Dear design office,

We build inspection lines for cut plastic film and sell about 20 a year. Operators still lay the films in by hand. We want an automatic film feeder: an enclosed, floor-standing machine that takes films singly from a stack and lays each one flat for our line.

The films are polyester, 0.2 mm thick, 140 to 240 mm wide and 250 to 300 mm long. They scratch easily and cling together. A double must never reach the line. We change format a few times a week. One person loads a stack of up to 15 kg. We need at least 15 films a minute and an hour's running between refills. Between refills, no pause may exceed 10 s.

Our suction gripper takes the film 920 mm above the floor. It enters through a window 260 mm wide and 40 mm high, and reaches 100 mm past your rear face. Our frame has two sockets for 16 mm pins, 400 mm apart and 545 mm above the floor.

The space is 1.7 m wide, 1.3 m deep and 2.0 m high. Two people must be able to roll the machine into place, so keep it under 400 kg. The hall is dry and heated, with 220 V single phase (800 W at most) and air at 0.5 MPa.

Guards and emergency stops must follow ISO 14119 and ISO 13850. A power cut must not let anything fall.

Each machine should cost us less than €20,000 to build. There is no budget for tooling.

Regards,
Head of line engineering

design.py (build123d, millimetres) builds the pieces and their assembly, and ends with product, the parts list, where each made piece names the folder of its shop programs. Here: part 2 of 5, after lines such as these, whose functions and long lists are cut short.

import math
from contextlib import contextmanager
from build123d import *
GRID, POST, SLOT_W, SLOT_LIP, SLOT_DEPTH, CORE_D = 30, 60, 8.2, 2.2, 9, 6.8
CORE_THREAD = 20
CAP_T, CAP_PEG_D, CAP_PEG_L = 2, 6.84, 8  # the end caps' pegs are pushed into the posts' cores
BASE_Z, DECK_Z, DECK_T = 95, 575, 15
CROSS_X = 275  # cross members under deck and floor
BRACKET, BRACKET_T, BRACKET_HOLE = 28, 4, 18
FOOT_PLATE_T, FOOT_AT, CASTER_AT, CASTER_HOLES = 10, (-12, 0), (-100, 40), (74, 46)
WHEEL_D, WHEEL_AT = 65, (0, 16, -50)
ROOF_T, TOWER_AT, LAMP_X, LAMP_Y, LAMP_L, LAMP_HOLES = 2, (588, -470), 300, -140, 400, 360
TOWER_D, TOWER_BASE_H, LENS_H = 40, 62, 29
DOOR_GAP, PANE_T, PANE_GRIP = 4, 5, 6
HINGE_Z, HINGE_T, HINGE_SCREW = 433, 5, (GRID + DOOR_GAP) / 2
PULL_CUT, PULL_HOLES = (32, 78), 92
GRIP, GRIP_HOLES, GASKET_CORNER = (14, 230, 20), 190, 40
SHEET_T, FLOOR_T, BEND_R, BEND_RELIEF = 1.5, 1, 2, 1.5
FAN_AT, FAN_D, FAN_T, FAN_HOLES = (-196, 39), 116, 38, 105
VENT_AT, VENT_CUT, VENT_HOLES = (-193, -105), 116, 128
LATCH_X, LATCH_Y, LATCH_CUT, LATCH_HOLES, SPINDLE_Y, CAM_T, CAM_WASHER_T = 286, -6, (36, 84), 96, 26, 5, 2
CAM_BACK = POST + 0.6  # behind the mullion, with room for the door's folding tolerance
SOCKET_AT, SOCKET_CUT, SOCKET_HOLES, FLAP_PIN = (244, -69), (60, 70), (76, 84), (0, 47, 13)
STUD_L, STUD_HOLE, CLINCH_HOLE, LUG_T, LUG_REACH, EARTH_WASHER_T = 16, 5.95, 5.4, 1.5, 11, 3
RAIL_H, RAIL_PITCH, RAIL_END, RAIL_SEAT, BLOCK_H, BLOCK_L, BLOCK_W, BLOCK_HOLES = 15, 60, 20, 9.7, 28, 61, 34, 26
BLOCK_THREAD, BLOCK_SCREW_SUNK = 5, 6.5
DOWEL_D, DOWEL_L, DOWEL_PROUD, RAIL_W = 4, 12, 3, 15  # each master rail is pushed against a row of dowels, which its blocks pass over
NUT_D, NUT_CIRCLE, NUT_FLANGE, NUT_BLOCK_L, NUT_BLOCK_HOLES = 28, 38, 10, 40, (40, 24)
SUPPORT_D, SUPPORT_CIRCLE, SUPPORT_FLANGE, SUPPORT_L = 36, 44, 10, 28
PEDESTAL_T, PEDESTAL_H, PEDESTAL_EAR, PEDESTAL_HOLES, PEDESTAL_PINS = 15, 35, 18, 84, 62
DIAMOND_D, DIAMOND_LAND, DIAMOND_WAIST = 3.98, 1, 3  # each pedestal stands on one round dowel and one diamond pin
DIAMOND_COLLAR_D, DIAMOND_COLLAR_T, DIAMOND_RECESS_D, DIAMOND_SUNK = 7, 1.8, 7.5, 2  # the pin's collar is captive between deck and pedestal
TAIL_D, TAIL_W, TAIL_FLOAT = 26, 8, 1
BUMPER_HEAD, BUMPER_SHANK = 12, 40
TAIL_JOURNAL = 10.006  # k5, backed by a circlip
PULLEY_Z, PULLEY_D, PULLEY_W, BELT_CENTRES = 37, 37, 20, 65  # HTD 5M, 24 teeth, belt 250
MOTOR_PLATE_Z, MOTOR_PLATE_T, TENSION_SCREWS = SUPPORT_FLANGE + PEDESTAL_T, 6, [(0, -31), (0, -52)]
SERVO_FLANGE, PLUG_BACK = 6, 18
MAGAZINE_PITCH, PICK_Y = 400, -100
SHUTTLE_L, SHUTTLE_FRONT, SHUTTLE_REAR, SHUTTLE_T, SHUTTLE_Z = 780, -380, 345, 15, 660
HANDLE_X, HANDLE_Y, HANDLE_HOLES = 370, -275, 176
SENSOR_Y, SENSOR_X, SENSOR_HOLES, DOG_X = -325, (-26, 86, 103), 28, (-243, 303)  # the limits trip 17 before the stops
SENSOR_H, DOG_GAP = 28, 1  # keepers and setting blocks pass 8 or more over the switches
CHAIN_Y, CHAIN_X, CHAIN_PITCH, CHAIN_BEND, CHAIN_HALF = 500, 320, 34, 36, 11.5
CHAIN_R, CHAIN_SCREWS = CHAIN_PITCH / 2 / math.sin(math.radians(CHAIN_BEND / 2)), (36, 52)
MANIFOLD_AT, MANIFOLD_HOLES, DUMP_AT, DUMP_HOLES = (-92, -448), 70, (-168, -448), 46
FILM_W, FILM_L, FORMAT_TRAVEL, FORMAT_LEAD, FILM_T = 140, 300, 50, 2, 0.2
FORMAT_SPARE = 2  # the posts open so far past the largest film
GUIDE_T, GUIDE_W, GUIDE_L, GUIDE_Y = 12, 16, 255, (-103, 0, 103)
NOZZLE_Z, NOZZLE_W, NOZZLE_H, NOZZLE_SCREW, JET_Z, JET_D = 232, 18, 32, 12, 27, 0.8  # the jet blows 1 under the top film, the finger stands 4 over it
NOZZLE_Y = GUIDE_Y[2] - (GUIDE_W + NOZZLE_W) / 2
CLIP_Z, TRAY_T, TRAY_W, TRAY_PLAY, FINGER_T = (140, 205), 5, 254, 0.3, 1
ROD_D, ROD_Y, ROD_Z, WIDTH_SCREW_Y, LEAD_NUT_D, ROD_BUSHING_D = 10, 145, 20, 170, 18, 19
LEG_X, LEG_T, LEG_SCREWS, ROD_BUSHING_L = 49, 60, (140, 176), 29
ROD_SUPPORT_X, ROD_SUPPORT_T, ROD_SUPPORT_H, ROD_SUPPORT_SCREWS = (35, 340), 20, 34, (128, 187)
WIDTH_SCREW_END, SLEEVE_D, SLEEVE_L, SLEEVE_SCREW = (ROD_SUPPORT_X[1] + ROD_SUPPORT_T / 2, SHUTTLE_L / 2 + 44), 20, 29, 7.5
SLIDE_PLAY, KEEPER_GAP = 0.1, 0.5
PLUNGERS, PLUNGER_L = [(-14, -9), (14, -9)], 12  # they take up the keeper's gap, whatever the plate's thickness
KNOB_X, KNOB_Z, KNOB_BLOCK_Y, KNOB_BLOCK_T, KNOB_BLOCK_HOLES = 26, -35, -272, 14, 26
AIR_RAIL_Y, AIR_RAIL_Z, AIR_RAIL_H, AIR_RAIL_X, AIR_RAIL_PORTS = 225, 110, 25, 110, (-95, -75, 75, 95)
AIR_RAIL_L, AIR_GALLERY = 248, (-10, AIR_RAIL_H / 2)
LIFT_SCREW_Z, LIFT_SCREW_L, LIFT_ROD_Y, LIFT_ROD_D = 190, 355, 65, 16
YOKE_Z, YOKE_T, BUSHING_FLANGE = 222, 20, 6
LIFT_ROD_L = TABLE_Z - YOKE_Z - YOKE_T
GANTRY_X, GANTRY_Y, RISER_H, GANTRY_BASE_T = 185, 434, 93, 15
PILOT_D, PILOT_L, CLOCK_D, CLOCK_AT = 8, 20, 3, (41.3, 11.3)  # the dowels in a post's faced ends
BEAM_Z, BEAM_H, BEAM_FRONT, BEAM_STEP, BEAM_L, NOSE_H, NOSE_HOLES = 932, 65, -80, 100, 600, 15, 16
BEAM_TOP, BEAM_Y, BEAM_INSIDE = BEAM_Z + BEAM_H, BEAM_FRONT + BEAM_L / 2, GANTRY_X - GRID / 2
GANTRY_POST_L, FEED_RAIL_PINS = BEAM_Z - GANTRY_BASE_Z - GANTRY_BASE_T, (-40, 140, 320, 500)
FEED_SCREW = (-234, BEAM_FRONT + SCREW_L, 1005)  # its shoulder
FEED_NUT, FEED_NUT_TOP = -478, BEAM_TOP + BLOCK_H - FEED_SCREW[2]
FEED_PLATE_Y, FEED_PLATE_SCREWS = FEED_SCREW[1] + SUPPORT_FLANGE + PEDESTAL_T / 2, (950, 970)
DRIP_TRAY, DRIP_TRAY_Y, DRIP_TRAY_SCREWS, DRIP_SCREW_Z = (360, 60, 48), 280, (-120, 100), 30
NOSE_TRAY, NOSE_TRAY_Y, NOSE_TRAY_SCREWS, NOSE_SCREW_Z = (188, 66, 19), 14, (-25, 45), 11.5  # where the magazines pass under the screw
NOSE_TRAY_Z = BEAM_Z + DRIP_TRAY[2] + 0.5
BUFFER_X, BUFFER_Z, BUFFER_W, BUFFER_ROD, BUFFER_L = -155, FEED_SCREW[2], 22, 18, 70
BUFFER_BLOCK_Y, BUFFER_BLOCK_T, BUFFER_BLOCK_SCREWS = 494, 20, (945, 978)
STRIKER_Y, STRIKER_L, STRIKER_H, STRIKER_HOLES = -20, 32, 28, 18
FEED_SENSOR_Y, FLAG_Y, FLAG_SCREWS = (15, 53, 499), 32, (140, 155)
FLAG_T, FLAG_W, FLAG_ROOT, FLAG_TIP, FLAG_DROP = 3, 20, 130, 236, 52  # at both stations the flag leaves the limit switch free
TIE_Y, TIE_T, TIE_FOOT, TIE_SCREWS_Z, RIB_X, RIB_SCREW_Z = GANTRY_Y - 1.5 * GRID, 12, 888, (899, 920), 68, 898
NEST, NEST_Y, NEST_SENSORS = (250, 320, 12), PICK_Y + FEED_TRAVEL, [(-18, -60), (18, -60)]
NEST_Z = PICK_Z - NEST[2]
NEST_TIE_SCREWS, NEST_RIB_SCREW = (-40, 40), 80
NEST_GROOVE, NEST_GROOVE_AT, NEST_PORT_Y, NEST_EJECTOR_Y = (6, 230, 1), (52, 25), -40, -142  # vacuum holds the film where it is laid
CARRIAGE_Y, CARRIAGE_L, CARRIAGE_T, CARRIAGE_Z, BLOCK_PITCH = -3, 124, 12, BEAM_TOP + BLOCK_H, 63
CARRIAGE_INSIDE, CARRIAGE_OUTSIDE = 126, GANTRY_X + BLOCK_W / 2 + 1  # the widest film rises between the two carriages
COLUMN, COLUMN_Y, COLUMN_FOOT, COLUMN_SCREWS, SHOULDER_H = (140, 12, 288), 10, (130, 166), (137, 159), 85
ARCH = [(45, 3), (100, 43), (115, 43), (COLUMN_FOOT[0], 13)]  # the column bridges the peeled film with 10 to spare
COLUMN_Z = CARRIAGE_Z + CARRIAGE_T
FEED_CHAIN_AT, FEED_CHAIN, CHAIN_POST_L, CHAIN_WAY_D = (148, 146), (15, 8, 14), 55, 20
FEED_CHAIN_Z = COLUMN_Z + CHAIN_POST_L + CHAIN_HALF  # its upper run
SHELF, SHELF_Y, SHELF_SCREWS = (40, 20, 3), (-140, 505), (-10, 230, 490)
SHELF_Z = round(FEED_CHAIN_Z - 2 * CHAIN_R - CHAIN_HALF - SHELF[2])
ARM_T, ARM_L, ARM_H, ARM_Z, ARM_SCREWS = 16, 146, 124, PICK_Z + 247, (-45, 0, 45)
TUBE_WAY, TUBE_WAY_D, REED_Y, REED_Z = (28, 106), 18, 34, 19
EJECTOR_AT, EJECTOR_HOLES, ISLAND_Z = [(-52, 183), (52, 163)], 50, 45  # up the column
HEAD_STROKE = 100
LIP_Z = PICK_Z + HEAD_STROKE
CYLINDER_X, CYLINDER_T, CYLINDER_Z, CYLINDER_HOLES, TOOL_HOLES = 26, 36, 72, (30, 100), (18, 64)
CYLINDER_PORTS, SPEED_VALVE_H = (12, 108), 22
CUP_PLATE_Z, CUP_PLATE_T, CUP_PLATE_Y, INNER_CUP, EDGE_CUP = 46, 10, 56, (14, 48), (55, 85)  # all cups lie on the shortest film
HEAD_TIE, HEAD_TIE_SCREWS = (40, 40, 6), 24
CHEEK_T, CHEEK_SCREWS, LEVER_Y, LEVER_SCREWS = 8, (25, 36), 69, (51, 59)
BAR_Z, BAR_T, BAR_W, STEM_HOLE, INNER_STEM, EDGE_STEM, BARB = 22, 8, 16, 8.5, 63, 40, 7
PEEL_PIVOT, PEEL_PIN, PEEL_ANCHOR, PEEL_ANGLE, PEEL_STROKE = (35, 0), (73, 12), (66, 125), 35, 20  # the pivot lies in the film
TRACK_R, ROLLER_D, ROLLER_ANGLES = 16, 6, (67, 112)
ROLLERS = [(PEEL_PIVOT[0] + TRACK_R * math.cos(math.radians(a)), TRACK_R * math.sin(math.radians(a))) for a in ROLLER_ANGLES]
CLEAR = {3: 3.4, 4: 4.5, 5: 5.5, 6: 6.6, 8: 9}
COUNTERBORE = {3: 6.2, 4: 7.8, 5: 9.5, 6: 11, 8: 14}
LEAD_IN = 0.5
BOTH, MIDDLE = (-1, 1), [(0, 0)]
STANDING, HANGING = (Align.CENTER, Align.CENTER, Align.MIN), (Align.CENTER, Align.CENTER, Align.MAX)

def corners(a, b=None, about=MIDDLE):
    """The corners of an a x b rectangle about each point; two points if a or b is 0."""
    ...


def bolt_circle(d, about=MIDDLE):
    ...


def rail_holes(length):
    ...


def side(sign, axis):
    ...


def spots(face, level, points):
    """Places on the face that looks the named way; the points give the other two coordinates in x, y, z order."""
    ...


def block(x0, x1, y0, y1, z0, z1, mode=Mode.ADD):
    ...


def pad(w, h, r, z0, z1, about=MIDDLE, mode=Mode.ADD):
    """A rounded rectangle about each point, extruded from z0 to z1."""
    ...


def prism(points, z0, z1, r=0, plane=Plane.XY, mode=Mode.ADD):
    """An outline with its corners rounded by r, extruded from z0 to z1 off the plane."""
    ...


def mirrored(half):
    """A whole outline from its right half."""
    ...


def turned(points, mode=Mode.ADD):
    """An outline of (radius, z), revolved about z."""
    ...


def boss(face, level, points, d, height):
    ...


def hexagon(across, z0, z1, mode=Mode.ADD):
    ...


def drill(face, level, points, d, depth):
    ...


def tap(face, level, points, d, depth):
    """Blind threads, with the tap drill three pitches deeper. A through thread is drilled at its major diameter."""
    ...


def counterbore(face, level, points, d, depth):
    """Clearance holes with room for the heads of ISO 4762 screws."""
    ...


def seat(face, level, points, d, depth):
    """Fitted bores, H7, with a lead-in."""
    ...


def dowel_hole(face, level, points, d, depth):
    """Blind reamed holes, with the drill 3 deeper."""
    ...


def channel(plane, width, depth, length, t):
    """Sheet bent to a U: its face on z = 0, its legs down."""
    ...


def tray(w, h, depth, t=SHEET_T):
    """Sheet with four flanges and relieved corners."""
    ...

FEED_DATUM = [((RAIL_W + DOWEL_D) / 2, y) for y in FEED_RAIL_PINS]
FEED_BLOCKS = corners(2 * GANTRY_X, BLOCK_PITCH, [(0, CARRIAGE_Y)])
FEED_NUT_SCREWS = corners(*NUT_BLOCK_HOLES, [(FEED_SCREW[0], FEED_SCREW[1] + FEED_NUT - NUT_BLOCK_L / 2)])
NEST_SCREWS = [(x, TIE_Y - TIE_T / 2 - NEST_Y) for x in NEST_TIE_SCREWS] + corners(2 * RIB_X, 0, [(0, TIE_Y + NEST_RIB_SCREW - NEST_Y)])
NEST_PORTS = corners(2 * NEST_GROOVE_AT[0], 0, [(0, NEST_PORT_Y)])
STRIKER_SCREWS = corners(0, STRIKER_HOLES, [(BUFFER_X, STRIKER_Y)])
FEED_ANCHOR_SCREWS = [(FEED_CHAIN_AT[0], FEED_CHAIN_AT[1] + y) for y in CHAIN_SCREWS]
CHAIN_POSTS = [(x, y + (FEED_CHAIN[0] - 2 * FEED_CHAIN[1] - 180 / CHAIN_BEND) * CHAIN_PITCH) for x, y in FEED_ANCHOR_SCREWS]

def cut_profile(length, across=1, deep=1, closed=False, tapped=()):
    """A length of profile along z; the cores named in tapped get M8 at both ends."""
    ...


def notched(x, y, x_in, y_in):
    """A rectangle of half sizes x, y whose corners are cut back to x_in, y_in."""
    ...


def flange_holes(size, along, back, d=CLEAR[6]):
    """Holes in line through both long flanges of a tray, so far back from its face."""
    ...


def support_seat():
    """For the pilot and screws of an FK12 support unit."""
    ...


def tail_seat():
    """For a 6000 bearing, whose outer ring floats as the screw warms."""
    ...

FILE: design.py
def make_knob_block():
    top = -SHUTTLE_T - KNOB_Z
    with BuildPart() as bearing:
        prism(mirrored([(20, -14), (20, top)]), -KNOB_BLOCK_T / 2, KNOB_BLOCK_T / 2, 2, Plane.XZ)
        seat("+Y", KNOB_BLOCK_T / 2, MIDDLE, ROD_D, KNOB_BLOCK_T)
        tap("+Z", top, corners(KNOB_BLOCK_HOLES, 0), 4, 12)
    return bearing.part


def make_stack_tray():
    """Alike at both ends. Its comb reaches between the side posts, under the widest film; the end posts and the middle side posts guide it."""
    half, root = GUIDE_W / 2 + TRAY_PLAY, FILM_W / 2 - 5
    near, far = FILM_L / 2 - FORMAT_TRAVEL - 1, FILM_L / 2 + FORMAT_SPARE + GUIDE_T + 1
    with BuildPart() as plate:
        prism(notched(TRAY_W / 2, far + 9, 18, FILM_L / 2 - 2), 0, TRAY_T, 3)
        for s in BOTH:
            block(-half, half, s * near, s * far, 0, TRAY_T, Mode.SUBTRACT)
            block(s * root, s * TRAY_W, -half, half, 0, TRAY_T, Mode.SUBTRACT)
            for t in BOTH:
                block(s * root, s * TRAY_W, t * (NOZZLE_Y - NOZZLE_W / 2 - 6), t * (GUIDE_Y[2] + GUIDE_W / 2 + 2), 0, TRAY_T, Mode.SUBTRACT)
    return plate.part


def air_rail_section():
    with BuildSketch() as section:
        with Locations((-6, AIR_RAIL_H / 2)):
            RectangleRounded(28, AIR_RAIL_H, 2)
        with Locations(AIR_GALLERY):
            Circle(CORE_D / 2, mode=Mode.SUBTRACT)
    return section.sketch


def make_air_rail():
    with BuildPart() as rail:  # extruded with its gallery, which two plugs close
        extrude(Plane.YZ * air_rail_section(), AIR_RAIL_L / 2, both=True)
        for s in BOTH:
            drill(side(s, "X"), s * AIR_RAIL_L / 2, [AIR_GALLERY], 8, 10)
        drill("-Y", -20, [(x, AIR_RAIL_H / 2) for x in AIR_RAIL_PORTS], 5, 10)
        drill("-Y", -20, [(0, AIR_RAIL_H / 2)], 8, 10)
        drill("+Z", AIR_RAIL_H, corners(2 * AIR_RAIL_X, 0), CLEAR[6], AIR_RAIL_H)
    return rail.part


# ---------------------------------------------------------------- Gantry

def make_gantry_riser():
    return cut_profile(RISER_H, 3)


def make_gantry_post():
    with BuildPart() as post:
        add(cut_profile(GANTRY_POST_L, 3, tapped=corners(2 * GRID, 0)))
        dowel_hole("-Z", 0, MIDDLE, PILOT_D, PILOT_L / 2)
        dowel_hole("+Z", GANTRY_POST_L, MIDDLE, PILOT_D, PILOT_L / 2)
        dowel_hole("+Z", GANTRY_POST_L, [CLOCK_AT], CLOCK_D, DOWEL_L / 2)
    return post.part


def make_gantry_base():
    t = GANTRY_BASE_T
    with BuildPart() as base:  # the tow arm passes under it
        Box(2 * CROSS_X + GRID, 3 * GRID, t)
        drill("+Z", t / 2, corners(2 * CROSS_X, 2 * GRID), CLEAR[6], t)
        counterbore("-Z", -t / 2, corners(2 * GANTRY_X, 2 * GRID), 8, t)
        seat("+Z", t / 2, corners(2 * GANTRY_X, 0), PILOT_D, t)
    return base.part


def beam():
    """Its top, z = 0, carries a guide rail; the magazines pass under its nose."""
    rear, holes = BEAM_FRONT + BEAM_L, [(0, BEAM_Y + y) for y in rail_holes(BEAM_L)]
    with BuildPart() as bar:
        with BuildSketch(Plane.YZ) as flank:
            Polygon((BEAM_FRONT, 0), (BEAM_FRONT, -NOSE_H), (BEAM_STEP, -NOSE_H), (BEAM_STEP, -BEAM_H), (rear, -BEAM_H), (rear, 0), align=None)
            fillet(flank.vertices().group_by(Axis.X)[1], 10)
        extrude(amount=GRID / 2, both=True)
        drill("+Z", 0, [p for p in holes if p[1] < BEAM_STEP], 4, NOSE_H)
        tap("+Z", 0, [p for p in holes if p[1] > BEAM_STEP], 4, 12)
        counterbore("+Z", 0, corners(0, 2 * GRID, [(0, GANTRY_Y)]), 8, BEAM_H)
        dowel_hole("-Z", -BEAM_H, [(0, GANTRY_Y)], PILOT_D, PILOT_L / 2 + 1)
        dowel_hole("-Z", -BEAM_H, [(-CLOCK_AT[1], GANTRY_Y + CLOCK_AT[0])], CLOCK_D, DOWEL_L / 2 + 1)
    return bar.part


def make_drive_beam():
    with BuildPart() as bar:
        add(beam())
        tap("-Y", BEAM_FRONT, corners(NOSE_HOLES, 0, [(0, -NOSE_H / 2)]), 5, 12)
        tap("-X", -GRID / 2, [(DRIP_TRAY_Y + y, DRIP_SCREW_Z - BEAM_H) for y in DRIP_TRAY_SCREWS], 4, 10)
        tap("-X", -GRID / 2, [(NOSE_TRAY_Y + y, NOSE_TRAY_Z + NOSE_SCREW_Z - BEAM_TOP) for y in NOSE_TRAY_SCREWS], 4, 10)
        tap("+X", GRID / 2, [(BUFFER_BLOCK_Y, z - BEAM_TOP) for z in BUFFER_BLOCK_SCREWS], 6, 17)
        dowel_hole("+Z", 0, FEED_DATUM, DOWEL_D, DOWEL_L - DOWEL_PROUD)
        drill("-X", -GRID / 2, [(FEED_PLATE_Y, z - BEAM_TOP) for z in FEED_PLATE_SCREWS], CLEAR[6], GRID)
    return bar.part


def make_guide_beam():
    with BuildPart() as bar:
        add(beam())
        tap("+X", GRID / 2, corners(SENSOR_HOLES, 0, [(y, -NOSE_H / 2) for y in FEED_SENSOR_Y]), 3, 8)
        tap("-X", -GRID / 2, [(y, -NOSE_H / 2) for y in SHELF_SCREWS], 4, 9)
    return bar.part


def make_feed_bearing_plate():
    reach = -GANTRY_X - GRID / 2 - FEED_SCREW[0]
    with BuildPart() as plate:
        prism([(-reach, -66), (27, -66), (27, 28), (-27, 28), (-27, -8), (-reach, -22)], 0, PEDESTAL_T, 5.5)
        support_seat()
        drill("-Z", 0, TENSION_SCREWS, 5, PEDESTAL_T)
        tap("-X", -reach, [(z - FEED_SCREW[2], PEDESTAL_T / 2) for z in FEED_PLATE_SCREWS], 6, 13)
    return plate.part


def make_feed_tail_plate():
    beam_x, buffer_x, nose = GANTRY_X + FEED_SCREW[0], FEED_SCREW[0] - BUFFER_X, BEAM_TOP - NOSE_H - FEED_SCREW[2]
    with BuildPart() as plate:
        prism([(buffer_x - BUFFER_W / 2, nose), (18, nose), (18, 19), (buffer_x - BUFFER_W / 2, 19)], 0, PEDESTAL_T, 2)
        tail_seat()
        drill("+Z", PEDESTAL_T, [(buffer_x, 0)], 12, PEDESTAL_T)  # M12 x 1 shock absorber
        drill("+Z", PEDESTAL_T, corners(NOSE_HOLES, 0, [(beam_x, nose + NOSE_H / 2)]), CLEAR[5], PEDESTAL_T)
    return plate.part


def make_buffer_block():
    x0, x1, foot, top, half = BUFFER_X - BUFFER_W / 2, BUFFER_X + BUFFER_W / 2, BEAM_Z + 3, BUFFER_Z + BUFFER_W / 2, BUFFER_BLOCK_T / 2
    with BuildPart() as holder:  # it steps back where the guide blocks pass
        prism([(-BEAM_INSIDE, foot), (x1, foot), (x1, top), (x0, top), (x0, BEAM_TOP), (-BEAM_INSIDE, BEAM_TOP - 9)], -half, half, 6.5, Plane.XZ)
        drill("+Y", half, [(BUFFER_X, BUFFER_Z)], 12, BUFFER_BLOCK_T)  # M12 x 1 shock absorber
        counterbore("+X", x1, [(0, z) for z in BUFFER_BLOCK_SCREWS], 6, x1 + BEAM_INSIDE)
    return holder.part


def make_striker():
    with BuildPart() as striker:
        pad(BUFFER_W, STRIKER_L, 2, -STRIKER_H, 0)
        tap("+Z", 0, corners(0, STRIKER_HOLES), 5, 12)
    return striker.part


def pan_holes(size, screws, back, access):
    """The driver reaches the screws through the outer flange."""
    flange_holes(size, screws, back, CLEAR[4])
    drill("-Y", -size[1] / 2, [(x, -back) for x in screws], access, SHEET_T)


def make_drip_tray():
    with BuildPart() as pan:  # the sealant that closes its corners is left out
        tray(*DRIP_TRAY)
        pan_holes(DRIP_TRAY, DRIP_TRAY_SCREWS, DRIP_SCREW_Z, 12)
    return pan.part


def make_nose_tray():
    with BuildPart() as pan:  # it keeps the feed screw's grease off the stacks; the tail plate shuts its front, and its rear laps over the drip tray
        channel(Plane.YZ, NOSE_TRAY[1], NOSE_TRAY[2], NOSE_TRAY[0], SHEET_T)
        pan_holes(NOSE_TRAY, NOSE_TRAY_SCREWS, NOSE_SCREW_Z, 8)
    return pan.part


def make_chain_shelf():
    (w, h, t), (front, rear) = SHELF, SHELF_Y
    with BuildPart() as angle:  # fitted with its corner against the guide beam, which turns x and y over
        block(0, w, -front, -rear, 0, t)
        block(0, t, -front, -rear, 0, h)
        drill("+X", t, [(-y, BEAM_TOP - NOSE_H / 2 - SHELF_Z) for y in SHELF_SCREWS], CLEAR[4], t)
        drill("+Z", t, [(BEAM_INSIDE - x, -y) for x, y in FEED_ANCHOR_SCREWS], CLEAR[4], t)
    return angle.part


def make_cross_tie():
    outer, inner, notch = GANTRY_X + GRID / 2, GANTRY_X - GRID / 2 - 2, NEST[0] / 2 + 6
    with BuildPart() as tie:
        prism(mirrored([(outer, 0), (outer, BEAM_Z - TIE_FOOT - 2), (inner, BEAM_Z - TIE_FOOT - 2), (inner, 77), (notch, 77), (notch, NEST_Z - TIE_FOOT)]), 0, TIE_T, 5.5, Plane.XZ)
        drill("-Y", -TIE_T, corners(2 * GANTRY_X, 0, [(0, z - TIE_FOOT) for z in TIE_SCREWS_Z]) + corners(2 * RIB_X, 0, [(0, RIB_SCREW_Z - TIE_FOOT)]), CLEAR[6], TIE_T)
        tap("+Z", NEST_Z - TIE_FOOT, [(x, -TIE_T / 2) for x in NEST_TIE_SCREWS], 5, 12)
    return tie.part


def make_nest_rib():
    with BuildPart() as rib:
        prism([(0, TIE_FOOT - NEST_Z), (100, TIE_FOOT - NEST_Z), (100, 0), (0, 0)], -TIE_T / 2, TIE_T / 2, 1, Plane.YZ)
        tap("-Y", 0, [(0, RIB_SCREW_Z - NEST_Z)], 6, 16)
        tap("+Z", 0, [(0, NEST_RIB_SCREW)], 5, 12)
    return rib.part


def make_delivery_nest():
    with BuildPart() as nest:
        pad(*NEST[:2], 8, 0, NEST[2])
        counterbore("+Z", NEST[2], NEST_SCREWS, 5, NEST[2])
        drill("+Z", NEST[2], NEST_SENSORS, 12, NEST[2])  # M12 x 1 sensors
        with BuildSketch(Plane.XY.offset(NEST[2])):
            with Locations(*mirrored([NEST_GROOVE_AT])):
                SlotOverall(NEST_GROOVE[1], NEST_GROOVE[0], rotation=90)
        extrude(amount=-NEST_GROOVE[2], mode=Mode.SUBTRACT)
        drill("-Z", 0, NEST_PORTS, 5, NEST[2])
        drill("-Z", 0, corners(EJECTOR_HOLES, 0, [(0, NEST_EJECTOR_Y)]), 4, NEST[2])
    return nest.part


def carriage(s, tab=()):
    """The plate on the blocks of the left (-1) or right (1) rail; a foot of the column stands on it."""
    x0, x1, front, rear, t = s * CARRIAGE_INSIDE, s * CARRIAGE_OUTSIDE, CARRIAGE_Y - CARRIAGE_L / 2, CARRIAGE_Y + CARRIAGE_L / 2, CARRIAGE_T
    outer = [(x1, tab[1]), tab, (tab[0], front)] if tab else [(x1, front)]
    with BuildPart() as plate:
        prism([(x0, front), (x0, rear), (x1, rear), *outer][::-s], 0, t, 6.5)
        counterbore("+Z", t, corners(BLOCK_HOLES, about=[p for p in FEED_BLOCKS if s * p[0] > 0]), 4, t)
        counterbore("-Z", 0, [(s * x, COLUMN_Y) for x in COLUMN_SCREWS], 6, t)
    return plate.part


def make_carriage():
    with BuildPart() as plate:
        add(carriage(-1, (FEED_SCREW[0] - 28, FEED_SCREW[1] + FEED_NUT)))
        counterbore("+Z", CARRIAGE_T, FEED_NUT_SCREWS + STRIKER_SCREWS, 5, CARRIAGE_T)
    return plate.part


def make_guide_carriage():
    with BuildPart() as plate:
        add(carriage(1))
        drill("+Z", CARRIAGE_T, [(x, FLAG_Y) for x in FLAG_SCREWS] + CHAIN_POSTS, 4, CARRIAGE_T)
    return plate.part


def make_feed_flag():
    t = FLAG_T
    with BuildPart() as flag:
        with BuildSketch(Plane.XZ) as section:
            Polygon((FLAG_ROOT, 0), (FLAG_TIP - t, 0), (FLAG_TIP - t, -FLAG_DROP), (FLAG_TIP, -FLAG_DROP), (FLAG_TIP, t), (FLAG_ROOT, t), align=None)
            fillet(section.vertices().sort_by_distance((FLAG_TIP - t, 0))[0], t)
            fillet(section.vertices().sort_by_distance((FLAG_TIP, t))[0], 2 * t)
        extrude(amount=FLAG_W / 2, both=True)
        drill("+Z", t, [(x, 0) for x in FLAG_SCREWS], CLEAR[4], t)
    return flag.part


def make_head_column():
    w, t, h = COLUMN
    with BuildPart() as column:
        with BuildSketch(Plane.XZ) as outline:
            Polygon(*mirrored([*ARCH, (COLUMN_FOOT[0], 0), (COLUMN_FOOT[1], 0), (COLUMN_FOOT[1], SHOULDER_H), (w / 2, SHOULDER_H), (w / 2, h)]), align=None)
            fillet(outline.vertices().filter_by_position(Axis.Y, 1, SHOULDER_H), 10)
            fillet(outline.vertices().group_by(Axis.Y)[-1], 22)
        extrude(amount=t / 2, both=True)
        tap("-Z", 0, mirrored([(x, 0) for x in COLUMN_SCREWS]), 6, 16)
        drill("+Y", t / 2, [(FEED_CHAIN_AT[0], FEED_CHAIN_Z - COLUMN_Z)], CHAIN_WAY_D, t)
        drill("+Y", t / 2, [(0, ARM_Z - COLUMN_Z + z) for z in ARM_SCREWS], CLEAR[6], t)
        drill("+Y", t / 2, corners(0, EJECTOR_HOLES, EJECTOR_AT) + corners(MANIFOLD_HOLES, 0, [(0, ISLAND_Z)]), 4, t)
        drill("+Y", t / 2, corners(2 * TUBE_WAY[0], 0, [(0, TUBE_WAY[1])]), TUBE_WAY_D, t)
    return column.part


def make_head_arm():
    with BuildPart() as arm:
        prism([(-ARM_L, -ARM_H / 2), (0, -ARM_H / 2), (0, ARM_H / 2), (-ARM_L, ARM_H / 2)], -ARM_T / 2, ARM_T / 2, 3, Plane.YZ)
        drill("+X", ARM_T / 2, corners(*CYLINDER_HOLES, [(PICK_Y - COLUMN_Y + COLUMN[1] / 2, 0)]), 5, ARM_T)
        drill("+X", ARM_T / 2, [(-52, 0)], 50, ARM_T)
        tap("+Y", 0, [(0, z) for z in ARM_SCREWS], 6, 16)
    return arm.part


# ---------------------------------------------------------------- Head

def make_cup_plate():
    t, y = CUP_PLATE_T, CUP_PLATE_Y
    with BuildPart() as plate:
        prism([(3, -y), (42, -y), (42, y), (3, y)], 0, t, 1)
        counterbore("-Z", 0, corners(*TOOL_HOLES, [(CYLINDER_X, 0)]), 5, t)
        drill("-Z", 0, corners(0, 2 * INNER_CUP[1], [(INNER_CUP[0], 0)]), STEM_HOLE, t)
        drill("-Z", 0, corners(0, HEAD_TIE_SCREWS, [(HEAD_TIE_SCREWS / 2, 0)]), 4, t)
        for s in BOTH:
            tap(side(s, "Y"), s * y, [(x, t / 2) for x in CHEEK_SCREWS], 4, 10)
    return plate.part


def make_head_tie():
    with BuildPart() as tie:  # it keeps both cup plates level, so that the film is not sheared between them
        pad(*HEAD_TIE[:2], 3, -HEAD_TIE[2], 0)
        drill("+Z", 0, corners(HEAD_TIE_SCREWS), CLEAR[4], HEAD_TIE[2])
    return tie.part


def cheek(crown):
    """It reaches round the peel bar's swing. Its track is an arc about a line in the film, which is bent there and not stretched."""
    with BuildPart() as plate:
        prism([(12, 3), (34, 3), (48, 12.5), (48, 17.5), (41, 22), (25, 22), (25, 40), (42, 45), *crown, (12, 57)], -CHEEK_T / 2, CHEEK_T / 2, 3.5, Plane.XZ)
        drill("+Y", CHEEK_T / 2, [(x, CUP_PLATE_Z + CUP_PLATE_T / 2) for x in CHEEK_SCREWS], CLEAR[4], CHEEK_T)
        with BuildSketch(Plane.XZ):
            with BuildLine():
                track = CenterArc(PEEL_PIVOT, TRACK_R, ROLLER_ANGLES[0] - 1, ROLLER_ANGLES[1] - ROLLER_ANGLES[0] + PEEL_ANGLE + 3)
            SlotArc(track, ROLLER_D + 0.08)
        extrude(amount=CHEEK_T / 2, both=True, mode=Mode.SUBTRACT)
    return plate.part


def make_short_cheek():
    return cheek([(42, 57)])


def make_tall_cheek():
    x, z = PEEL_ANCHOR
    with BuildPart() as plate:
        add(cheek([(42, z - 20), (54, z - 7), (x + 7, z - 7), (x + 7, z + 7), (26, z + 7), (26, 76)]))
        drill("+Y", CHEEK_T / 2, [PEEL_ANCHOR], 5, CHEEK_T)
    return plate.part


def make_peel_lever():
    t = CHEEK_T
    with BuildPart() as lever:
        prism([(24, 11), (40, 4), (62, 4), (79, 6), (79, 17), (64, BAR_Z), (24, BAR_Z)], -t / 2, t / 2, 3, Plane.XZ)
        drill("+Y", t / 2, ROLLERS, 3, t)
        seat("+Y", t / 2, [PEEL_PIN], 4, t)
        tap("+Z", BAR_Z, [(x, 0) for x in LEVER_SCREWS], 3, 9)
    return lever.part


def make_peel_bar():
    half, y, end = BAR_W / 2, EDGE_CUP[1], FORMAT_TRAVEL + BAR_W / 2
    with BuildPart() as bar:  # the edge cups are clamped along its arms, 15 in from the film's edge; the arms go between the side posts
        prism([(-half, -y - half), (end, -y - half), (end, half - y), (half + 1, half - y), (half + 1, y - half), (end, y - half), (end, y + half), (-half, y + half)], 0, BAR_T, 4.5)
        with BuildSketch():
            with Locations(*corners(0, 2 * y, [(FORMAT_TRAVEL / 2, 0)])):
                SlotCenterToCenter(FORMAT_TRAVEL, STEM_HOLE)
        extrude(amount=BAR_T, mode=Mode.SUBTRACT)
        counterbore("+Z", BAR_T, corners(0, 2 * LEVER_Y, [(x - EDGE_CUP[0], 0) for x in LEVER_SCREWS]), 3, BAR_T)
    return bar.part


# ---------------------------------------------------------------- Bought: fasteners

def make_cap_screw(d, length):
    head, key = {3: (5.5, 2.5), 4: (7, 3), 5: (8.5, 4), 6: (10, 5), 8: (13, 6)}[d]
    with BuildPart() as screw:
        Cylinder(d / 2, length, align=HANGING)
        Cylinder(head / 2, d, align=STANDING)
        hexagon(key, d / 2, d, Mode.SUBTRACT)
    return screw.part


def make_button_screw(d, length):
    head, key = {3: (5.7, 2), 4: (7.6, 2.5), 5: (9.5, 3), 6: (10.5, 4)}[d]
    with BuildPart() as screw:
        turned([(0, -length), (d / 2, -length), (d / 2, 0), (head / 2, 0), (head / 2, 0.15 * d), (0.42 * d, 0.55 * d), (0, 0.55 * d)])
        hexagon(key, 0.2 * d, d, Mode.SUBTRACT)
    return screw.part


def make_countersunk_screw(d, length):
    with BuildPart() as screw:
        turned([(0, -length), (d / 2, -length), (d / 2, -0.62 * d), (1.12 * d, 0), (0, 0)])
        hexagon(4, -0.4 * d, 0, Mode.SUBTRACT)
    return screw.part


def make_set_screw(d, length):
    with BuildPart() as screw:
        turned([(0, -length), (0.39 * d, -length), (d / 2, 0.12 * d - length), (d / 2, 0), (0, 0)])
        hexagon(d / 2, -d / 2, 0, Mode.SUBTRACT)
    return screw.part


def make_nut(d, across, height):
    with BuildPart() as nut:
        hexagon(across, 0, height)
        drill("+Z", height, MIDDLE, d, height)
    return nut.part


def make_slot_nut():
    with BuildPart() as nut:
        prism(mirrored([(4.5, -8), (7.8, -4.8), (7.8, -SLOT_LIP), (3.9, -SLOT_LIP)]), -8, 8, 0, Plane.YZ)
        drill("+Z", 0, MIDDLE, 6, 8)
        block(4.5, 6.5, -1, 1, -SLOT_DEPTH, -8)  # the spring ball that keeps it where it is put
    return nut.part


def make_corner_bracket():
    b, t = BRACKET, BRACKET_T
    with BuildPart() as bracket:
        prism([(0, 0), (b, 0), (b, t), (t, b), (0, b)], -b / 2, b / 2, 0, Plane.XZ)
        block(t, b, -11, 11, t, b, Mode.SUBTRACT)
        drill("+Z", t, [(BRACKET_HOLE, 0)], CLEAR[6], t)
        drill("+X", t, [(0, BRACKET_HOLE)], CLEAR[6], t)
    return bracket.part


def round_part(points):
    with BuildPart() as part:
        turned(points)
    return part.part


def ring(bore, outside, z0, z1):
    return round_part([(bore / 2, z0), (outside / 2, z0), (outside / 2, z1), (bore / 2, z1)])


def make_shoulder_screw():
    with BuildPart() as screw:
        turned([(0, -8), (2.5, -8), (2.5, 0), (2.98, 0), (2.98, 10), (5, 10), (5, 14.5), (0, 14.5)])
        hexagon(3, 12, 14.5, Mode.SUBTRACT)
    return screw.part


def make_cam_follower():
    return round_part([(0, -6), (1.5, -6), (1.5, 0), (4.5, 0), (4.5, 0.85), (ROLLER_D / 2, 0.85), (ROLLER_D / 2, 5.5), (0, 5.5)])  # roller and stud as one


def make_clevis_pin():
    return round_part([(0, 0), (2, 0), (2, 4), (2.02, 5), (2.02, 9), (2, 10), (2, 14), (0, 14)])


def make_bearing_nut():
    with BuildPart() as nut:
        pad(19, 19, 3, 0, 8)
        drill("+Z", 8, MIDDLE, 12, 8)
    return nut.part


def make_circlip():
    return ring(9.6, 13.2, -1, 0)  # without its gap and lugs


def make_clinch_nut():
    return round_part([(2, -0.9), (CLINCH_HOLE / 2, -0.9), (CLINCH_HOLE / 2, 0), (3.95, 0), (3.95, 2), (2, 2)])


def make_cam_washer():
    return ring(5.3, 15, 0, CAM_WASHER_T)


def make_ring_lug():
    with BuildPart() as lug:
        pad(LUG_REACH + 9, 12, 3, 0, LUG_T, [(LUG_REACH / 2 - 1.5, 0)])
        boss("+Z", 0, [(LUG_REACH, 0)], 5, 12)
        drill("+Z", LUG_T, MIDDLE, 6.4, LUG_T)
    return lug.part


def make_earth_washer():
    return ring(6.4, 17, 0, EARTH_WASHER_T)


def make_earth_stud():
    return ring(0, 6, 0, STUD_L)


def make_hex_spacer(d, across, length):
    with BuildPart() as spacer:
        hexagon(across, 0, length)
        boss("-Z", 0, MIDDLE, d, 10)
        drill("+Z", length, MIDDLE, d, 14)
    return spacer.part


def make_dowel(d, length):
    with BuildPart() as dowel:
        Cylinder((d + 0.012) / 2, length, align=STANDING)  # m6
        chamfer(dowel.edges().filter_by(GeomType.CIRCLE), d / 10)
    return dowel.part

def make_diamond_pin():
    """A dowel's shank, a collar and a head that keeps two lands, toward -x and +x: it holds that way and gives along y."""
    r, half = DIAMOND_D / 2, DOWEL_L / 2
    head = Plane.XY.offset(half + DIAMOND_COLLAR_T)
    with BuildPart() as pin:
        add(make_dowel(DOWEL_D, half + DIAMOND_COLLAR_T))
        with Locations((0, 0, half)):
            Cylinder(DIAMOND_COLLAR_D / 2, DIAMOND_COLLAR_T, align=STANDING)
        with Locations(head):
            Cylinder(r, half, align=STANDING)
        chamfer(pin.edges().sort_by(Axis.Z)[-1], DOWEL_D / 10)
        with BuildSketch(head):
            with PolarLocations(0, 2):
                Polygon((0, DIAMOND_WAIST / 2), *mirrored([(r, DIAMOND_LAND / 2), (r, DOWEL_D)]), align=None)
        extrude(amount=half, mode=Mode.SUBTRACT)
    return pin.part


def make_switch_dog():
    tip = SHUTTLE_Z - SHUTTLE_T - DECK_Z - SENSOR_H - DOG_GAP
    with BuildPart() as dog:
        turned([(0, -10), (3, -10), (3, 0), (4, 0), (4, tip - 9), (9, tip - 7), (9, tip), (0, tip)])
        hexagon(10, 0, 5)
    return dog.part


def make_spring_plunger():
    return round_part([(0, -PLUNGER_L), (2.5, -PLUNGER_L), (2.5, 0), (1.2, 0), (0.4, KEEPER_GAP), (0, KEEPER_GAP)])  # its ball, 0.9 proud when free, is drawn as it sits


def make_bumper_bolt():
    with BuildPart() as bolt:
        turned([(0, -BUMPER_SHANK), (4, -BUMPER_SHANK), (4, 0), (7, 0), (7, BUMPER_HEAD - 1.5), (6, BUMPER_HEAD), (0, BUMPER_HEAD)])
        hexagon(4, -BUMPER_SHANK, 4 - BUMPER_SHANK, Mode.SUBTRACT)
    return bolt.part


def make_shock_absorber():
    return round_part([(0, 0), (3.8, 0), (3.8, 7), (1.6, 7), (1.6, BUFFER_ROD), (6, BUFFER_ROD), (6, BUFFER_L), (0, BUFFER_L)])  # body and rod as one, its tip at the origin


# ---------------------------------------------------------------- Bought: frame and door fittings

def make_end_cap():
    with BuildPart() as cap:
        pad(POST, POST, 2, 0, CAP_T)
        fillet(cap.edges().group_by(Axis.Z)[-1], 1)
        boss("-Z", 0, corners(GRID), CAP_PEG_D, CAP_PEG_L)  # without their crush ribs
        chamfer(cap.edges().group_by(Axis.Z)[0], LEAD_IN)
    return cap.part


def make_levelling_foot():
    with BuildPart() as foot:
        with BuildSketch(Plane.XZ):
            with BuildLine():
                Polyline((14, 22), (8, 22), (8, 125), (0, 125), (0, 0), (40, 0), (40, 7))
                ThreePointArc((40, 7), (29, 17), (14, 22))
            make_face()
        revolve(axis=Axis.Z)
        hexagon(22, 22, 32)
    return foot.part


def make_caster_plate():
    with BuildPart() as plate:
        pad(90, 62, 5, -3, 0)
        turned([(0, 0), (6, 0), (6, -15.1), (10, -15.1), (10, -17), (0, -17)])
        drill("+Z", 0, corners(*CASTER_HOLES), CLEAR[6], 3)
    return plate.part


def make_caster_fork():
    _, y, z = WHEEL_AT
    with BuildPart() as fork:
        boss("-Z", -3, MIDDLE, 48, 9)
        prism([(-17, -11), (17, -11), (y + 12, z), (y + 6, z - 10), (y - 10, z - 10)], -25, 25, 4, Plane.YZ)
        block(-22, 22, -30, 40, -70, -15, Mode.SUBTRACT)
        boss("+X", -25, [(y, z)], 9.9, 50)
        for s in BOTH:
            boss(side(s, "X"), s * 25, [(y, z)], 16, 6)
        drill("+Z", 0, MIDDLE, 12.1, 15)
    return fork.part


def make_caster_wheel():
    with BuildPart() as wheel:
        Cylinder(WHEEL_D / 2, 43.6)
        fillet(wheel.edges().filter_by(GeomType.CIRCLE), 10)
        Hole(5)
    return wheel.part


def hinge_leaf(hand, knuckles):
    t = HINGE_T
    with BuildPart() as leaf:
        pad(26.6, 60, 2, 0, t, [(hand * 18.7, 0)])
        for y0, y1 in knuckles:
            boss("+Y", y0, [(0, t)], 2 * t - 0.4, y1 - y0)
            block(0, hand * 8, y0, y1, 1, t)
        with Locations(*spots("+Z", t, corners(0, GRID, [(hand * HINGE_SCREW, 0)]))):
            CounterSinkHole(CLEAR[6] / 2, 6.72, t, 90)
    return leaf.part


def make_fixed_leaf():
    with BuildPart() as leaf:
        add(hinge_leaf(-1, [(-30, -11.1), (11.1, 30)]))
        boss("+Y", -12, [(0, HINGE_T)], 4.9, 24)
    return leaf.part


def make_door_leaf():
    with BuildPart() as leaf:
        add(hinge_leaf(1, [(-11, 11)]))
        drill("+Y", 11, [(0, HINGE_T)], 5, 22)
    return leaf.part


def make_gasket(w, h, corner=0):
    """Round the pane of a w x h opening. Its lips, 2 thick when free, are drawn as they sit, squeezed by a fifth."""
    with BuildPart() as gasket:
        Box(w + 2 * SLOT_DEPTH, h + 2 * SLOT_DEPTH, SLOT_W)
        Box(w + 2 * PANE_GRIP, h + 2 * PANE_GRIP, PANE_T, mode=Mode.SUBTRACT)
        with BuildSketch() as sight:
            Rectangle(w - 5, h - 5)
            if corner:  # moulded corners
                chamfer(sight.vertices(), corner)
        extrude(amount=SLOT_W / 2, both=True, mode=Mode.SUBTRACT)
    return gasket.part


def make_door_pull():
    with BuildPart() as pull:
        pad(44, 106, 5, 0, 3)
        pad(PULL_CUT[0] - 0.6, PULL_CUT[1] - 0.6, 5, -16, 0)
        pad(PULL_CUT[0] - 5, PULL_CUT[1] - 5, 3, -14, 3, mode=Mode.SUBTRACT)
        drill("+Z", 3, corners(0, PULL_HOLES), CLEAR[4], 3)
    return pull.part


def make_door_grip():
    w, length, h = GRIP
    with BuildPart() as grip:
        prism(mirrored([(w / 2, 0), (w / 2, 2), (4, 4), (4, h - 7), (w / 2, h - 4), (w / 2, h)]), -length / 2, length / 2, 1, Plane.XZ)
        drill("-Z", 0, corners(0, GRIP_HOLES), 4, 12)
    return grip.part


def make_docking_pin():
    with BuildPart() as pin:
        turned([(0, -10), (3, -10), (3, 0), (8, 0), (8, 26), (4, 36), (0, 36)])
        hexagon(19, 0, 6)
    return pin.part


def guard_switch(width, reach):
    """It stands on a slot that runs along x, and faces -y."""
    with BuildPart() as switch:
        pad(width + 28, 23, 3, 0, 4, [(0, 3)])
        pad(width, 17, 3, 0, reach, [(0, 5.5)])
        drill("+Z", 4, corners(width + 14, 0), CLEAR[6], 4)
    return switch.part


def make_front_switch():
    with BuildPart() as switch:
        add(guard_switch(36, 78))
        boss("+Z", 78, [(0, 5.5)], 15, 12)
        boss("-Y", -3, [(0, 62)], 12, 2)
        boss("-Y", -3, corners(26, 0, [(0, 73)]), 6, 1.5)
    return switch.part


def make_door_catch():
    return guard_switch(44, 32)


def make_door_magnet():
    with BuildPart() as magnet:
        pad(44, 22, 3, 0, 12)
        pad(6, SLOT_W - 0.2, 1, -2, 0, corners(32, 0))
        drill("+Z", 12, MIDDLE, CLEAR[6], 12)
        drill("+Z", 12, MIDDLE, COUNTERBORE[6], 8)
    return magnet.part


def make_latch_housing():
    with BuildPart() as housing:
        pad(56, 106, 6, 0, 7)
        chamfer(housing.edges().group_by(Axis.Z)[-1], 2)
        pad(LATCH_CUT[0] - 0.6, LATCH_CUT[1] - 0.6, 3, -16, 0)
        pad(30, 46, 4, -13, 7, [(0, -15)], Mode.SUBTRACT)
        drill("+Z", 7, [(0, SPINDLE_Y)], 12, 23)
        drill("-Z", 0, corners(0, LATCH_HOLES), 4, 6)
    return housing.part


def make_latch_lever():
    with BuildPart() as lever:
        pad(26, 80, 5, 7.1, 16, [(0, -SPINDLE_Y)])
        chamfer(lever.edges().group_by(Axis.Z)[-1], 2)
        block(-9, 9, -52, -48, 15, 16, Mode.SUBTRACT)
        turned([(0, 8), (5.95, 8), (5.95, -16.1), (8, -16.1), (8, -CAM_BACK), (0, -CAM_BACK)])
        block(-3.85, 3.85, -3.85, 3.85, 0.5 - CAM_BACK - CAM_T, -CAM_BACK)
        drill("-Z", -CAM_BACK - CAM_T, MIDDLE, 5, 12)
    return lever.part


def make_fan_frame():
    with BuildPart() as frame:
        pad(120, 120, 5, -FAN_T, 0)
        drill("+Z", 0, MIDDLE, FAN_D, FAN_T)
        block(-59, 59, -3, 3, -4, 0)
        block(-3, 3, -59, 59, -4, 0)
        turned([(0, 0), (29, 0), (29, -4), (4, -4), (4, -35), (6, -35), (6, -37), (0, -37)])
        drill("+Z", 0, corners(FAN_HOLES), 4, FAN_T)
    return frame.part


def make_fan_rotor():
    with BuildPart() as rotor:
        turned([(4.05, -4.1), (28, -4.1), (28, -34.9), (4.05, -34.9)])
        with Locations((0, 0, -20)), PolarLocations(39, 7):
            Box(32, 34, 1.5, rotation=(40, 0, 0))
    return rotor.part


def make_fan_guard():
    with BuildPart() as guard:
        with BuildSketch():
            for turn in (45, -45):
                Rectangle(FAN_HOLES * math.sqrt(2), 2.5, rotation=turn)
            with Locations(*corners(FAN_HOLES)):
                Circle(5)
                Circle(CLEAR[4] / 2, mode=Mode.SUBTRACT)
        extrude(amount=2)
        with BuildSketch(Plane.XZ):
            with Locations(*[(r, 2.4) for r in range(9, 59, 7)]):
                RegularPolygon(0.9, 6)
        revolve(axis=Axis.Z)
    return guard.part


def make_vent():
    with BuildPart() as vent:
        pad(140, 140, 5, 0, 12)
        for k in range(12):
            y = 10.4 * k - 59
            prism([(y + 3, 0), (y + 8, 0), (y + 2, 12), (y - 3, 12)], -60, 60, 0, Plane.YZ, Mode.SUBTRACT)
            prism([(y - 1, 8), (y + 4, 8), (y + 2, 12), (y - 3, 12)], -70, 70, 0, Plane.YZ, Mode.SUBTRACT)
        drill("-Z", 0, corners(VENT_HOLES), 4, 7)
    return vent.part


def make_service_socket():
    _, y, z = FLAP_PIN
    with BuildPart() as socket:
        pad(92, 108, 8, 0, 8)
        pad(SOCKET_CUT[0] - 1, SOCKET_CUT[1] - 1, 3, -30, 0)
        drill("+Z", 8, [(0, 10)], 39, 18)
        block(-8, 8, -30, -17, -8, 8, Mode.SUBTRACT)
        for x in (-34, 20):
            block(x, x + 14, y - 4, y + 4, 8, z)
            boss("+X", x, [(y, z)], 9, 14)
        boss("+X", -20, [(y, z)], 2.9, 40)
        drill("-Z", 0, corners(*SOCKET_HOLES), 4, 7)
    return socket.part


def make_socket_flap():
    _, y, z = FLAP_PIN
    with BuildPart() as flap:
        pad(88, 93, 8, 8, 16, [(0, -5.5)])
        chamfer(flap.edges().group_by(Axis.Z)[-1], 2)
        block(-19.9, 19.9, 36, y, 10, 16)
        boss("+X", -19.9, [(y, z)], 9, 39.8)
        drill("+X", 20, [(y, z)], 3, 40)
    return flap.part


def make_tower_base():
    with BuildPart() as base:
        turned([(4, -12), (8, -12), (8, 0), (14, 0), (14, 4), (8, 6), (8, 22), (TOWER_D / 2, 26), (TOWER_D / 2, TOWER_BASE_H), (15, TOWER_BASE_H), (15, TOWER_BASE_H + 5), (4, TOWER_BASE_H + 5)])
    return base.part


def make_tower_lens():
    r = TOWER_D / 2
    return round_part([(15, 0), (r - 1, 0), (r - 1, 3), (r, 3), (r, LENS_H), (15, LENS_H), (15, LENS_H + 5), (0, LENS_H + 5), (0, 6), (15, 6)])


def make_tower_cap():
    return round_part([(15, 0), (TOWER_D / 2, 0), (TOWER_D / 2, 7), (17, 9), (0, 9), (0, 6), (15, 6)])


def make_lamp():
    with BuildPart() as lamp:
        block(-LAMP_L / 2, LAMP_L / 2, -20, 20, -24, 0)
        fillet(lamp.edges().group_by(Axis.Z)[0], 12)
        drill("+Z", 0, corners(LAMP_HOLES, 0), 4, 9)
    return lamp.part


def make_grommet(d, wall):
    r = d / 2
    return round_part([(r - 3, -wall - 2), (r + 0.5, -wall - 2), (r + 0.5, -wall), (r, -wall), (r, 0), (r + 3, 0), (r + 2, 2), (r - 3, 2)])


# ---------------------------------------------------------------- Bought: guides, screws and motors

def make_rail(length):
    with BuildPart() as rail:
        prism(mirrored([(7.5, 0), (7.5, 5), (5.5, 7), (5.5, 9), (7.5, 11), (7.5, RAIL_H)]), -length / 2, length / 2, 0, Plane.YZ)
        holes = [(x, 0) for x in rail_holes(length)]
        drill("+Z", RAIL_H, holes, CLEAR[4], RAIL_H)
        drill("+Z", RAIL_H, holes, 7.5, RAIL_H - RAIL_SEAT)
    return rail.part


def make_guide_block():
    with BuildPart() as runner:
        block(-20, 20, -BLOCK_W / 2, BLOCK_W / 2, 4.3, BLOCK_H)
        block(-BLOCK_L / 2, BLOCK_L / 2, -16.5, 16.5, 4.5, BLOCK_H - 0.5)
        prism(mirrored([(7.55, 0), (7.55, 5), (5.55, 7), (5.55, 9), (7.55, 11), (7.55, RAIL_H + 0.05)]), -BLOCK_L, BLOCK_L, 0, Plane.YZ, Mode.SUBTRACT)
        drill("+Z", BLOCK_H, corners(BLOCK_HOLES), 4, BLOCK_THREAD)
    return runner.part


def make_ball_screw(length):
    groove = [(r, -length - TAIL_W - z) for r, z in ((5, 1.1), (4.8, 1.1), (4.8, 0))]  # DIN 471
    with BuildPart() as screw:
        turned([(0, -length - 11), (4.5, -length - 11), (5, -length - 10.5), *groove, (TAIL_JOURNAL / 2, -length - TAIL_W), (TAIL_JOURNAL / 2, -length), (8, -length), (8, 0), (6, 0), (6, 36), (5, 36), (5, 56.5), (4.5, 57), (0, 57)])
        block(4.5, 6, -5, 5, PULLEY_Z, 57, Mode.SUBTRACT)
    return screw.part


def make_ball_nut():
    with BuildPart() as nut:
        turned([(8.05, -47), (13.5, -47), (13.98, -46.5), (13.98, 0), (24, 0), (24, NUT_FLANGE), (8.05, NUT_FLANGE)])
        for s in BOTH:
            block(-24, 24, s * 20, s * 24, 0, NUT_FLANGE, Mode.SUBTRACT)
        drill("+Z", NUT_FLANGE, bolt_circle(NUT_CIRCLE), CLEAR[5], NUT_FLANGE)
    return nut.part


def make_support_housing():
    with BuildPart() as housing:
        pad(44, 44, 7, 0, SUPPORT_FLANGE)
        boss("+Z", SUPPORT_FLANGE, MIDDLE, SUPPORT_D - 0.04, 17)
        turned([(0, 0), (9.6, 0), (9.6, 5.95), (12.05, 5.95), (12.05, 22.05), (9.6, 22.05), (9.6, 27), (0, 27)], Mode.SUBTRACT)
        counterbore("-Z", 0, bolt_circle(SUPPORT_CIRCLE), 4, SUPPORT_FLANGE)
    return housing.part


def make_support_rings():
    return round_part([(6, 0), (9.5, 0), (9.5, 6), (12, 6), (12, 22), (9.5, 22), (9.5, SUPPORT_L), (6, SUPPORT_L)])


def make_tail_inner_ring():
    return ring(10, 15.1, 0, TAIL_W)


def make_tail_outer_ring():
    return ring(15.7, TAIL_D, 0, TAIL_W)


def make_servo(servo):
    """Its flange on z = 0, its socket toward +y."""
    a, length, holes = servo["flange"], servo["length"], bolt_circle(servo["circle"])
    with BuildPart() as case:
        pad(a, a, 3, -length, 0)
        pad(12, 12, 4, -length, -SERVO_FLANGE, holes, Mode.SUBTRACT)
        boss("+Z", 0, MIDDLE, servo["pilot"] - 0.04, 3)
        boss("+Y", a / 2, [(0, PLUG_BACK - length)], 23, 12)
        drill("+Z", 0, holes, CLEAR[servo["screw"]], SERVO_FLANGE)
        drill("+Z", 3, MIDDLE, servo["shaft"] + 0.1, 20)
        drill("+Z", -11.9, MIDDLE, a / 2 + 0.6, 45.2)
    return case.part


def make_servo_rotor(servo):
    r, core, reach = servo["shaft"] / 2, servo["flange"] / 4, servo["reach"]
    with BuildPart() as rotor:
        turned([(0, -57), (core, -57), (core, -12), (r, -12), (r, reach - 0.5), (r - 0.5, reach), (0, reach)])
        block(r - 0.5, r + 1, -r, r, 8, reach, Mode.SUBTRACT)
    return rotor.part


def make_motor_plug():
    return round_part([(11.5, 0), (19, 0), (19, 12), (14, 14), (14, 76), (10, 80), (10, 100), (0, 100), (0, 13), (11.5, 13)])


def make_angled_plug():
    with BuildPart() as plug:
        turned([(11.5, 0), (14, 0), (14, 42), (0, 42), (0, 13), (11.5, 13)])
        boss("-Y", 0, [(0, 28)], 22, 44)
    return plug.part


def make_coupling():
    with BuildPart() as coupling:
        turned([(5, 0), (16, 0), (16, 16), (13, 16), (13, 22), (16, 22), (16, 38), (7, 38), (7, 19), (5, 19)])
        drill("+X", 16, [(0, 8)], 4, 16)
        drill("+Y", 16, [(0, 30)], 4, 16)
    return coupling.part


def make_pulley(bore):
    r, w = PULLEY_D / 2, PULLEY_W
    with BuildPart() as pulley:
        turned([(bore / 2, 0), (21, 0), (21, 2), (r, 2), (r, w - 2), (21, w - 2), (21, w), (bore / 2, w)])
        with Locations((0, 0, w / 2)), PolarLocations(r - 0.6, 24, 7.5):
            Cylinder(1.5, w - 4, mode=Mode.SUBTRACT)
        drill("+X", r, [(0, w / 2)], 4, r)
    return pulley.part


def make_belt():
    with BuildPart() as belt:
        with BuildSketch(Plane.XY.offset(2.5)):
            with Locations((0, BELT_CENTRES / 2)):
                SlotCenterToCenter(BELT_CENTRES, PULLEY_D + 3.4, rotation=90)
                SlotCenterToCenter(BELT_CENTRES, PULLEY_D, rotation=90, mode=Mode.SUBTRACT)
        extrude(amount=15)
    return belt.part


def make_width_screw(end):
    with BuildPart() as screw:  # flats for the coupling and, on the long one, the knob
        boss("+Z", 0.5, MIDDLE, ROD_D - 0.1, end - 0.5)
        block(4, 6, -5, 5, 0, SLEEVE_L / 2, Mode.SUBTRACT)
        if end > SHUTTLE_L / 2:
            block(4, 6, -5, 5, SHUTTLE_L / 2, end, Mode.SUBTRACT)
    return screw.part


def make_screw_coupling():
    with BuildPart() as sleeve:
        add(ring(ROD_D, SLEEVE_D, -SLEEVE_L / 2, SLEEVE_L / 2))
        drill("+X", SLEEVE_D / 2, corners(0, 2 * SLEEVE_SCREW), 4, SLEEVE_D / 2)
    return sleeve.part


def make_length_screw():
    r, half = ROD_D / 2 - 0.05, KNOB_BLOCK_T / 2 + SLIDE_PLAY
    with BuildPart() as screw:
        turned([(0, -90), (r, -90), (r, -10), (8, -10), (8, -half), (r, -half), (r, 28), (0, 28)])
        block(4, 6, -5, 5, 9, 28, Mode.SUBTRACT)
    return screw.part


def make_lead_nut():
    return ring(ROD_D, LEAD_NUT_D + 0.04, -15, 15)


def make_rod_bushing():
    return ring(ROD_D, ROD_BUSHING_D - 0.03, -ROD_BUSHING_L, 0)


def make_guide_rod():
    return ring(0, ROD_D - 0.04, ROD_SUPPORT_X[0] - ROD_SUPPORT_T / 2, ROD_SUPPORT_X[1] + ROD_SUPPORT_T / 2)


def make_set_collar():
    with BuildPart() as collar:
        add(ring(ROD_D, 26, -5, 5))
        drill("+X", 13, MIDDLE, 4, 13)
    return collar.part


def make_star_knob():
    with BuildPart() as knob:
        with BuildSketch():
            Circle(30)
            with PolarLocations(35, 6):
                Circle(11, mode=Mode.SUBTRACT)
        extrude(amount=17)
        boss("+Z", 17, MIDDLE, 22, 16)
        drill("+Z", 33, MIDDLE, ROD_D, 33)
        drill("+X", 11, [(0, 25)], 4, 11)
    return knob.part


def make_round_knob():
    with BuildPart() as knob:
        turned([(0, 0), (12, 0), (12, 14), (27, 14), (27, 32), (17, 32), (15, 30), (0, 30)])
        fillet(knob.edges().filter_by(GeomType.CIRCLE).sort_by(SortBy.RADIUS)[-2:], 5)
        drill("-Z", 0, MIDDLE, ROD_D, 22)
        drill("+X", 12, [(0, 8)], 4, 12)
    return knob.part


def make_lift_rod():
    with BuildPart() as rod:
        Cylinder(LIFT_ROD_D / 2 - 0.02, LIFT_ROD_L, align=STANDING)
        chamfer(rod.edges().filter_by(GeomType.CIRCLE), LEAD_IN)
        drill("-Z", 0, MIDDLE, 8, CORE_THREAD)
        drill("+Z", LIFT_ROD_L, MIDDLE, 8, CORE_THREAD)
    return rod.part


def make_ball_bushing():
    with BuildPart() as bushing:
        turned([(LIFT_ROD_D / 2, -BUSHING_FLANGE), (24, -BUSHING_FLANGE), (24, 0), (13.98, 0), (13.98, 63.5), (13.5, 64), (LIFT_ROD_D / 2, 64)])
        drill("+Z", 0, bolt_circle(NUT_CIRCLE), CLEAR[4], BUSHING_FLANGE)
    return bushing.part


def make_handle():
    with BuildPart() as handle:
        with BuildSketch(Plane.YZ) as arch:
            Polygon(*mirrored([(100, 0), (94, 62)]), align=None)
            Polygon(*mirrored([(76, 0), (72, 46)]), align=None, mode=Mode.SUBTRACT)
            fillet(arch.vertices().filter_by_position(Axis.Y, 1, 62), 14)
        extrude(amount=14, both=True)
        drill("-Z", 0, corners(0, HANDLE_HOLES), 8, 18)
    return handle.part


def chain_pins(x):
    """The inner cheeks of a chain link, with their pins, about x."""
    for s in BOTH:
        boss(side(s, "Y"), s * 10, [(x, 0)], 22, 2.4)
        boss(side(s, "Y"), s * 10, [(x, 0)], 7.7, 5)
        block(x - CHAIN_PITCH / 2 - 4, x, s * 10, s * 12.4, -9.5, 9.5)


def chain_eyes(slot=0):
    """The outer cheeks, with their eyes, about x = 0."""
    for s in BOTH:
        boss(side(s, "Y"), s * 12.6, MIDDLE, 22, 2.4)
        block(0, CHAIN_PITCH / 2 + 4, s * 12.6, s * 15, -9.5, 9.5)
    with BuildSketch(Plane.XZ) as eye:
        SlotCenterToCenter(slot, 8) if slot else Circle(4)
    extrude(eye.sketch, 15, both=True, mode=Mode.SUBTRACT)


def chain_bars(x):
    block(x - 4, x + 4, -15, 15, -11, 11)
    block(x - 4, x + 4, -10, 10, -8.5, 8.5, Mode.SUBTRACT)


def make_chain_link():
    with BuildPart() as link:
        chain_bars(CHAIN_PITCH / 2)
        chain_eyes()
        chain_pins(CHAIN_PITCH)
    return link.part


def make_chain_anchor():
    with BuildPart() as anchor:
        chain_bars(-CHAIN_PITCH / 2)
        chain_pins(0)
        block(-60, -14, -15, 15, -CHAIN_HALF, -8.5)
        drill("+Z", 0, [(-x, 0) for x in CHAIN_SCREWS], CLEAR[4], CHAIN_HALF)
    return anchor.part


def make_chain_driver():
    with BuildPart() as driver:  # the floating end: its eyes are slotted
        chain_bars(CHAIN_PITCH / 2)
        chain_eyes(2)
        block(14, 60, -15, 15, 8.5, CHAIN_HALF)
        drill("+Z", CHAIN_HALF, [(x, 0) for x in CHAIN_SCREWS], CLEAR[4], CHAIN_HALF)
    return driver.part


# ---------------------------------------------------------------- Bought: air

def make_head_cylinder():
    half, height = CYLINDER_T / 2, HEAD_STROKE + 37
    holes = corners(*CYLINDER_HOLES, [(0, ARM_Z - LIP_Z - CYLINDER_Z)])
    with BuildPart() as body:
        pad(CYLINDER_T, 83, 3, 0, height)
        for y in (-36, 32):
            block(half - 4, half, y, y + 4, 0, height, Mode.SUBTRACT)
        drill("+Z", height, corners(0, 54), 10, height)
        drill("-Z", 0, MIDDLE, 10, 14)
        drill("-Z", 13, MIDDLE, 20, HEAD_STROKE + 12)
        drill("+X", half, holes, CLEAR[5], CYLINDER_T)
        drill("+X", half, holes, COUNTERBORE[5], 3.5)
        drill("+X", half, [(0, z) for z in CYLINDER_PORTS], 5, 6)
    return body.part


def make_head_slide():
    with BuildPart() as slide:
        pad(30, 81, 3, -16, -6)
        boss("+Z", -6, corners(0, 54), 9.95, HEAD_STROKE + 70)
        boss("+Z", -6, MIDDLE, 9.95, HEAD_STROKE + 20)
        boss("+Z", HEAD_STROKE + 13, MIDDLE, 19.9, 12)
        drill("-Z", -16, corners(*TOOL_HOLES), 5, 10)
    return slide.part


def make_peel_cylinder():
    with BuildPart() as barrel:  # it hangs from its eye at the origin
        boss("+Y", -4.9, MIDDLE, 12, 9.8)
        block(-4.5, 4.5, -4, 4, -12, 0)
        boss("-Z", -10, MIDDLE, 12, 63)
        drill("+Y", 5, MIDDLE, 6, 10)
        drill("+Z", -34, MIDDLE, 10, PEEL_STROKE + 8)
        drill("-Z", -76, MIDDLE, 4, 16)
        boss("+X", 5.5, [(0, -20), (0, -68)], 4, 7)
    return barrel.part
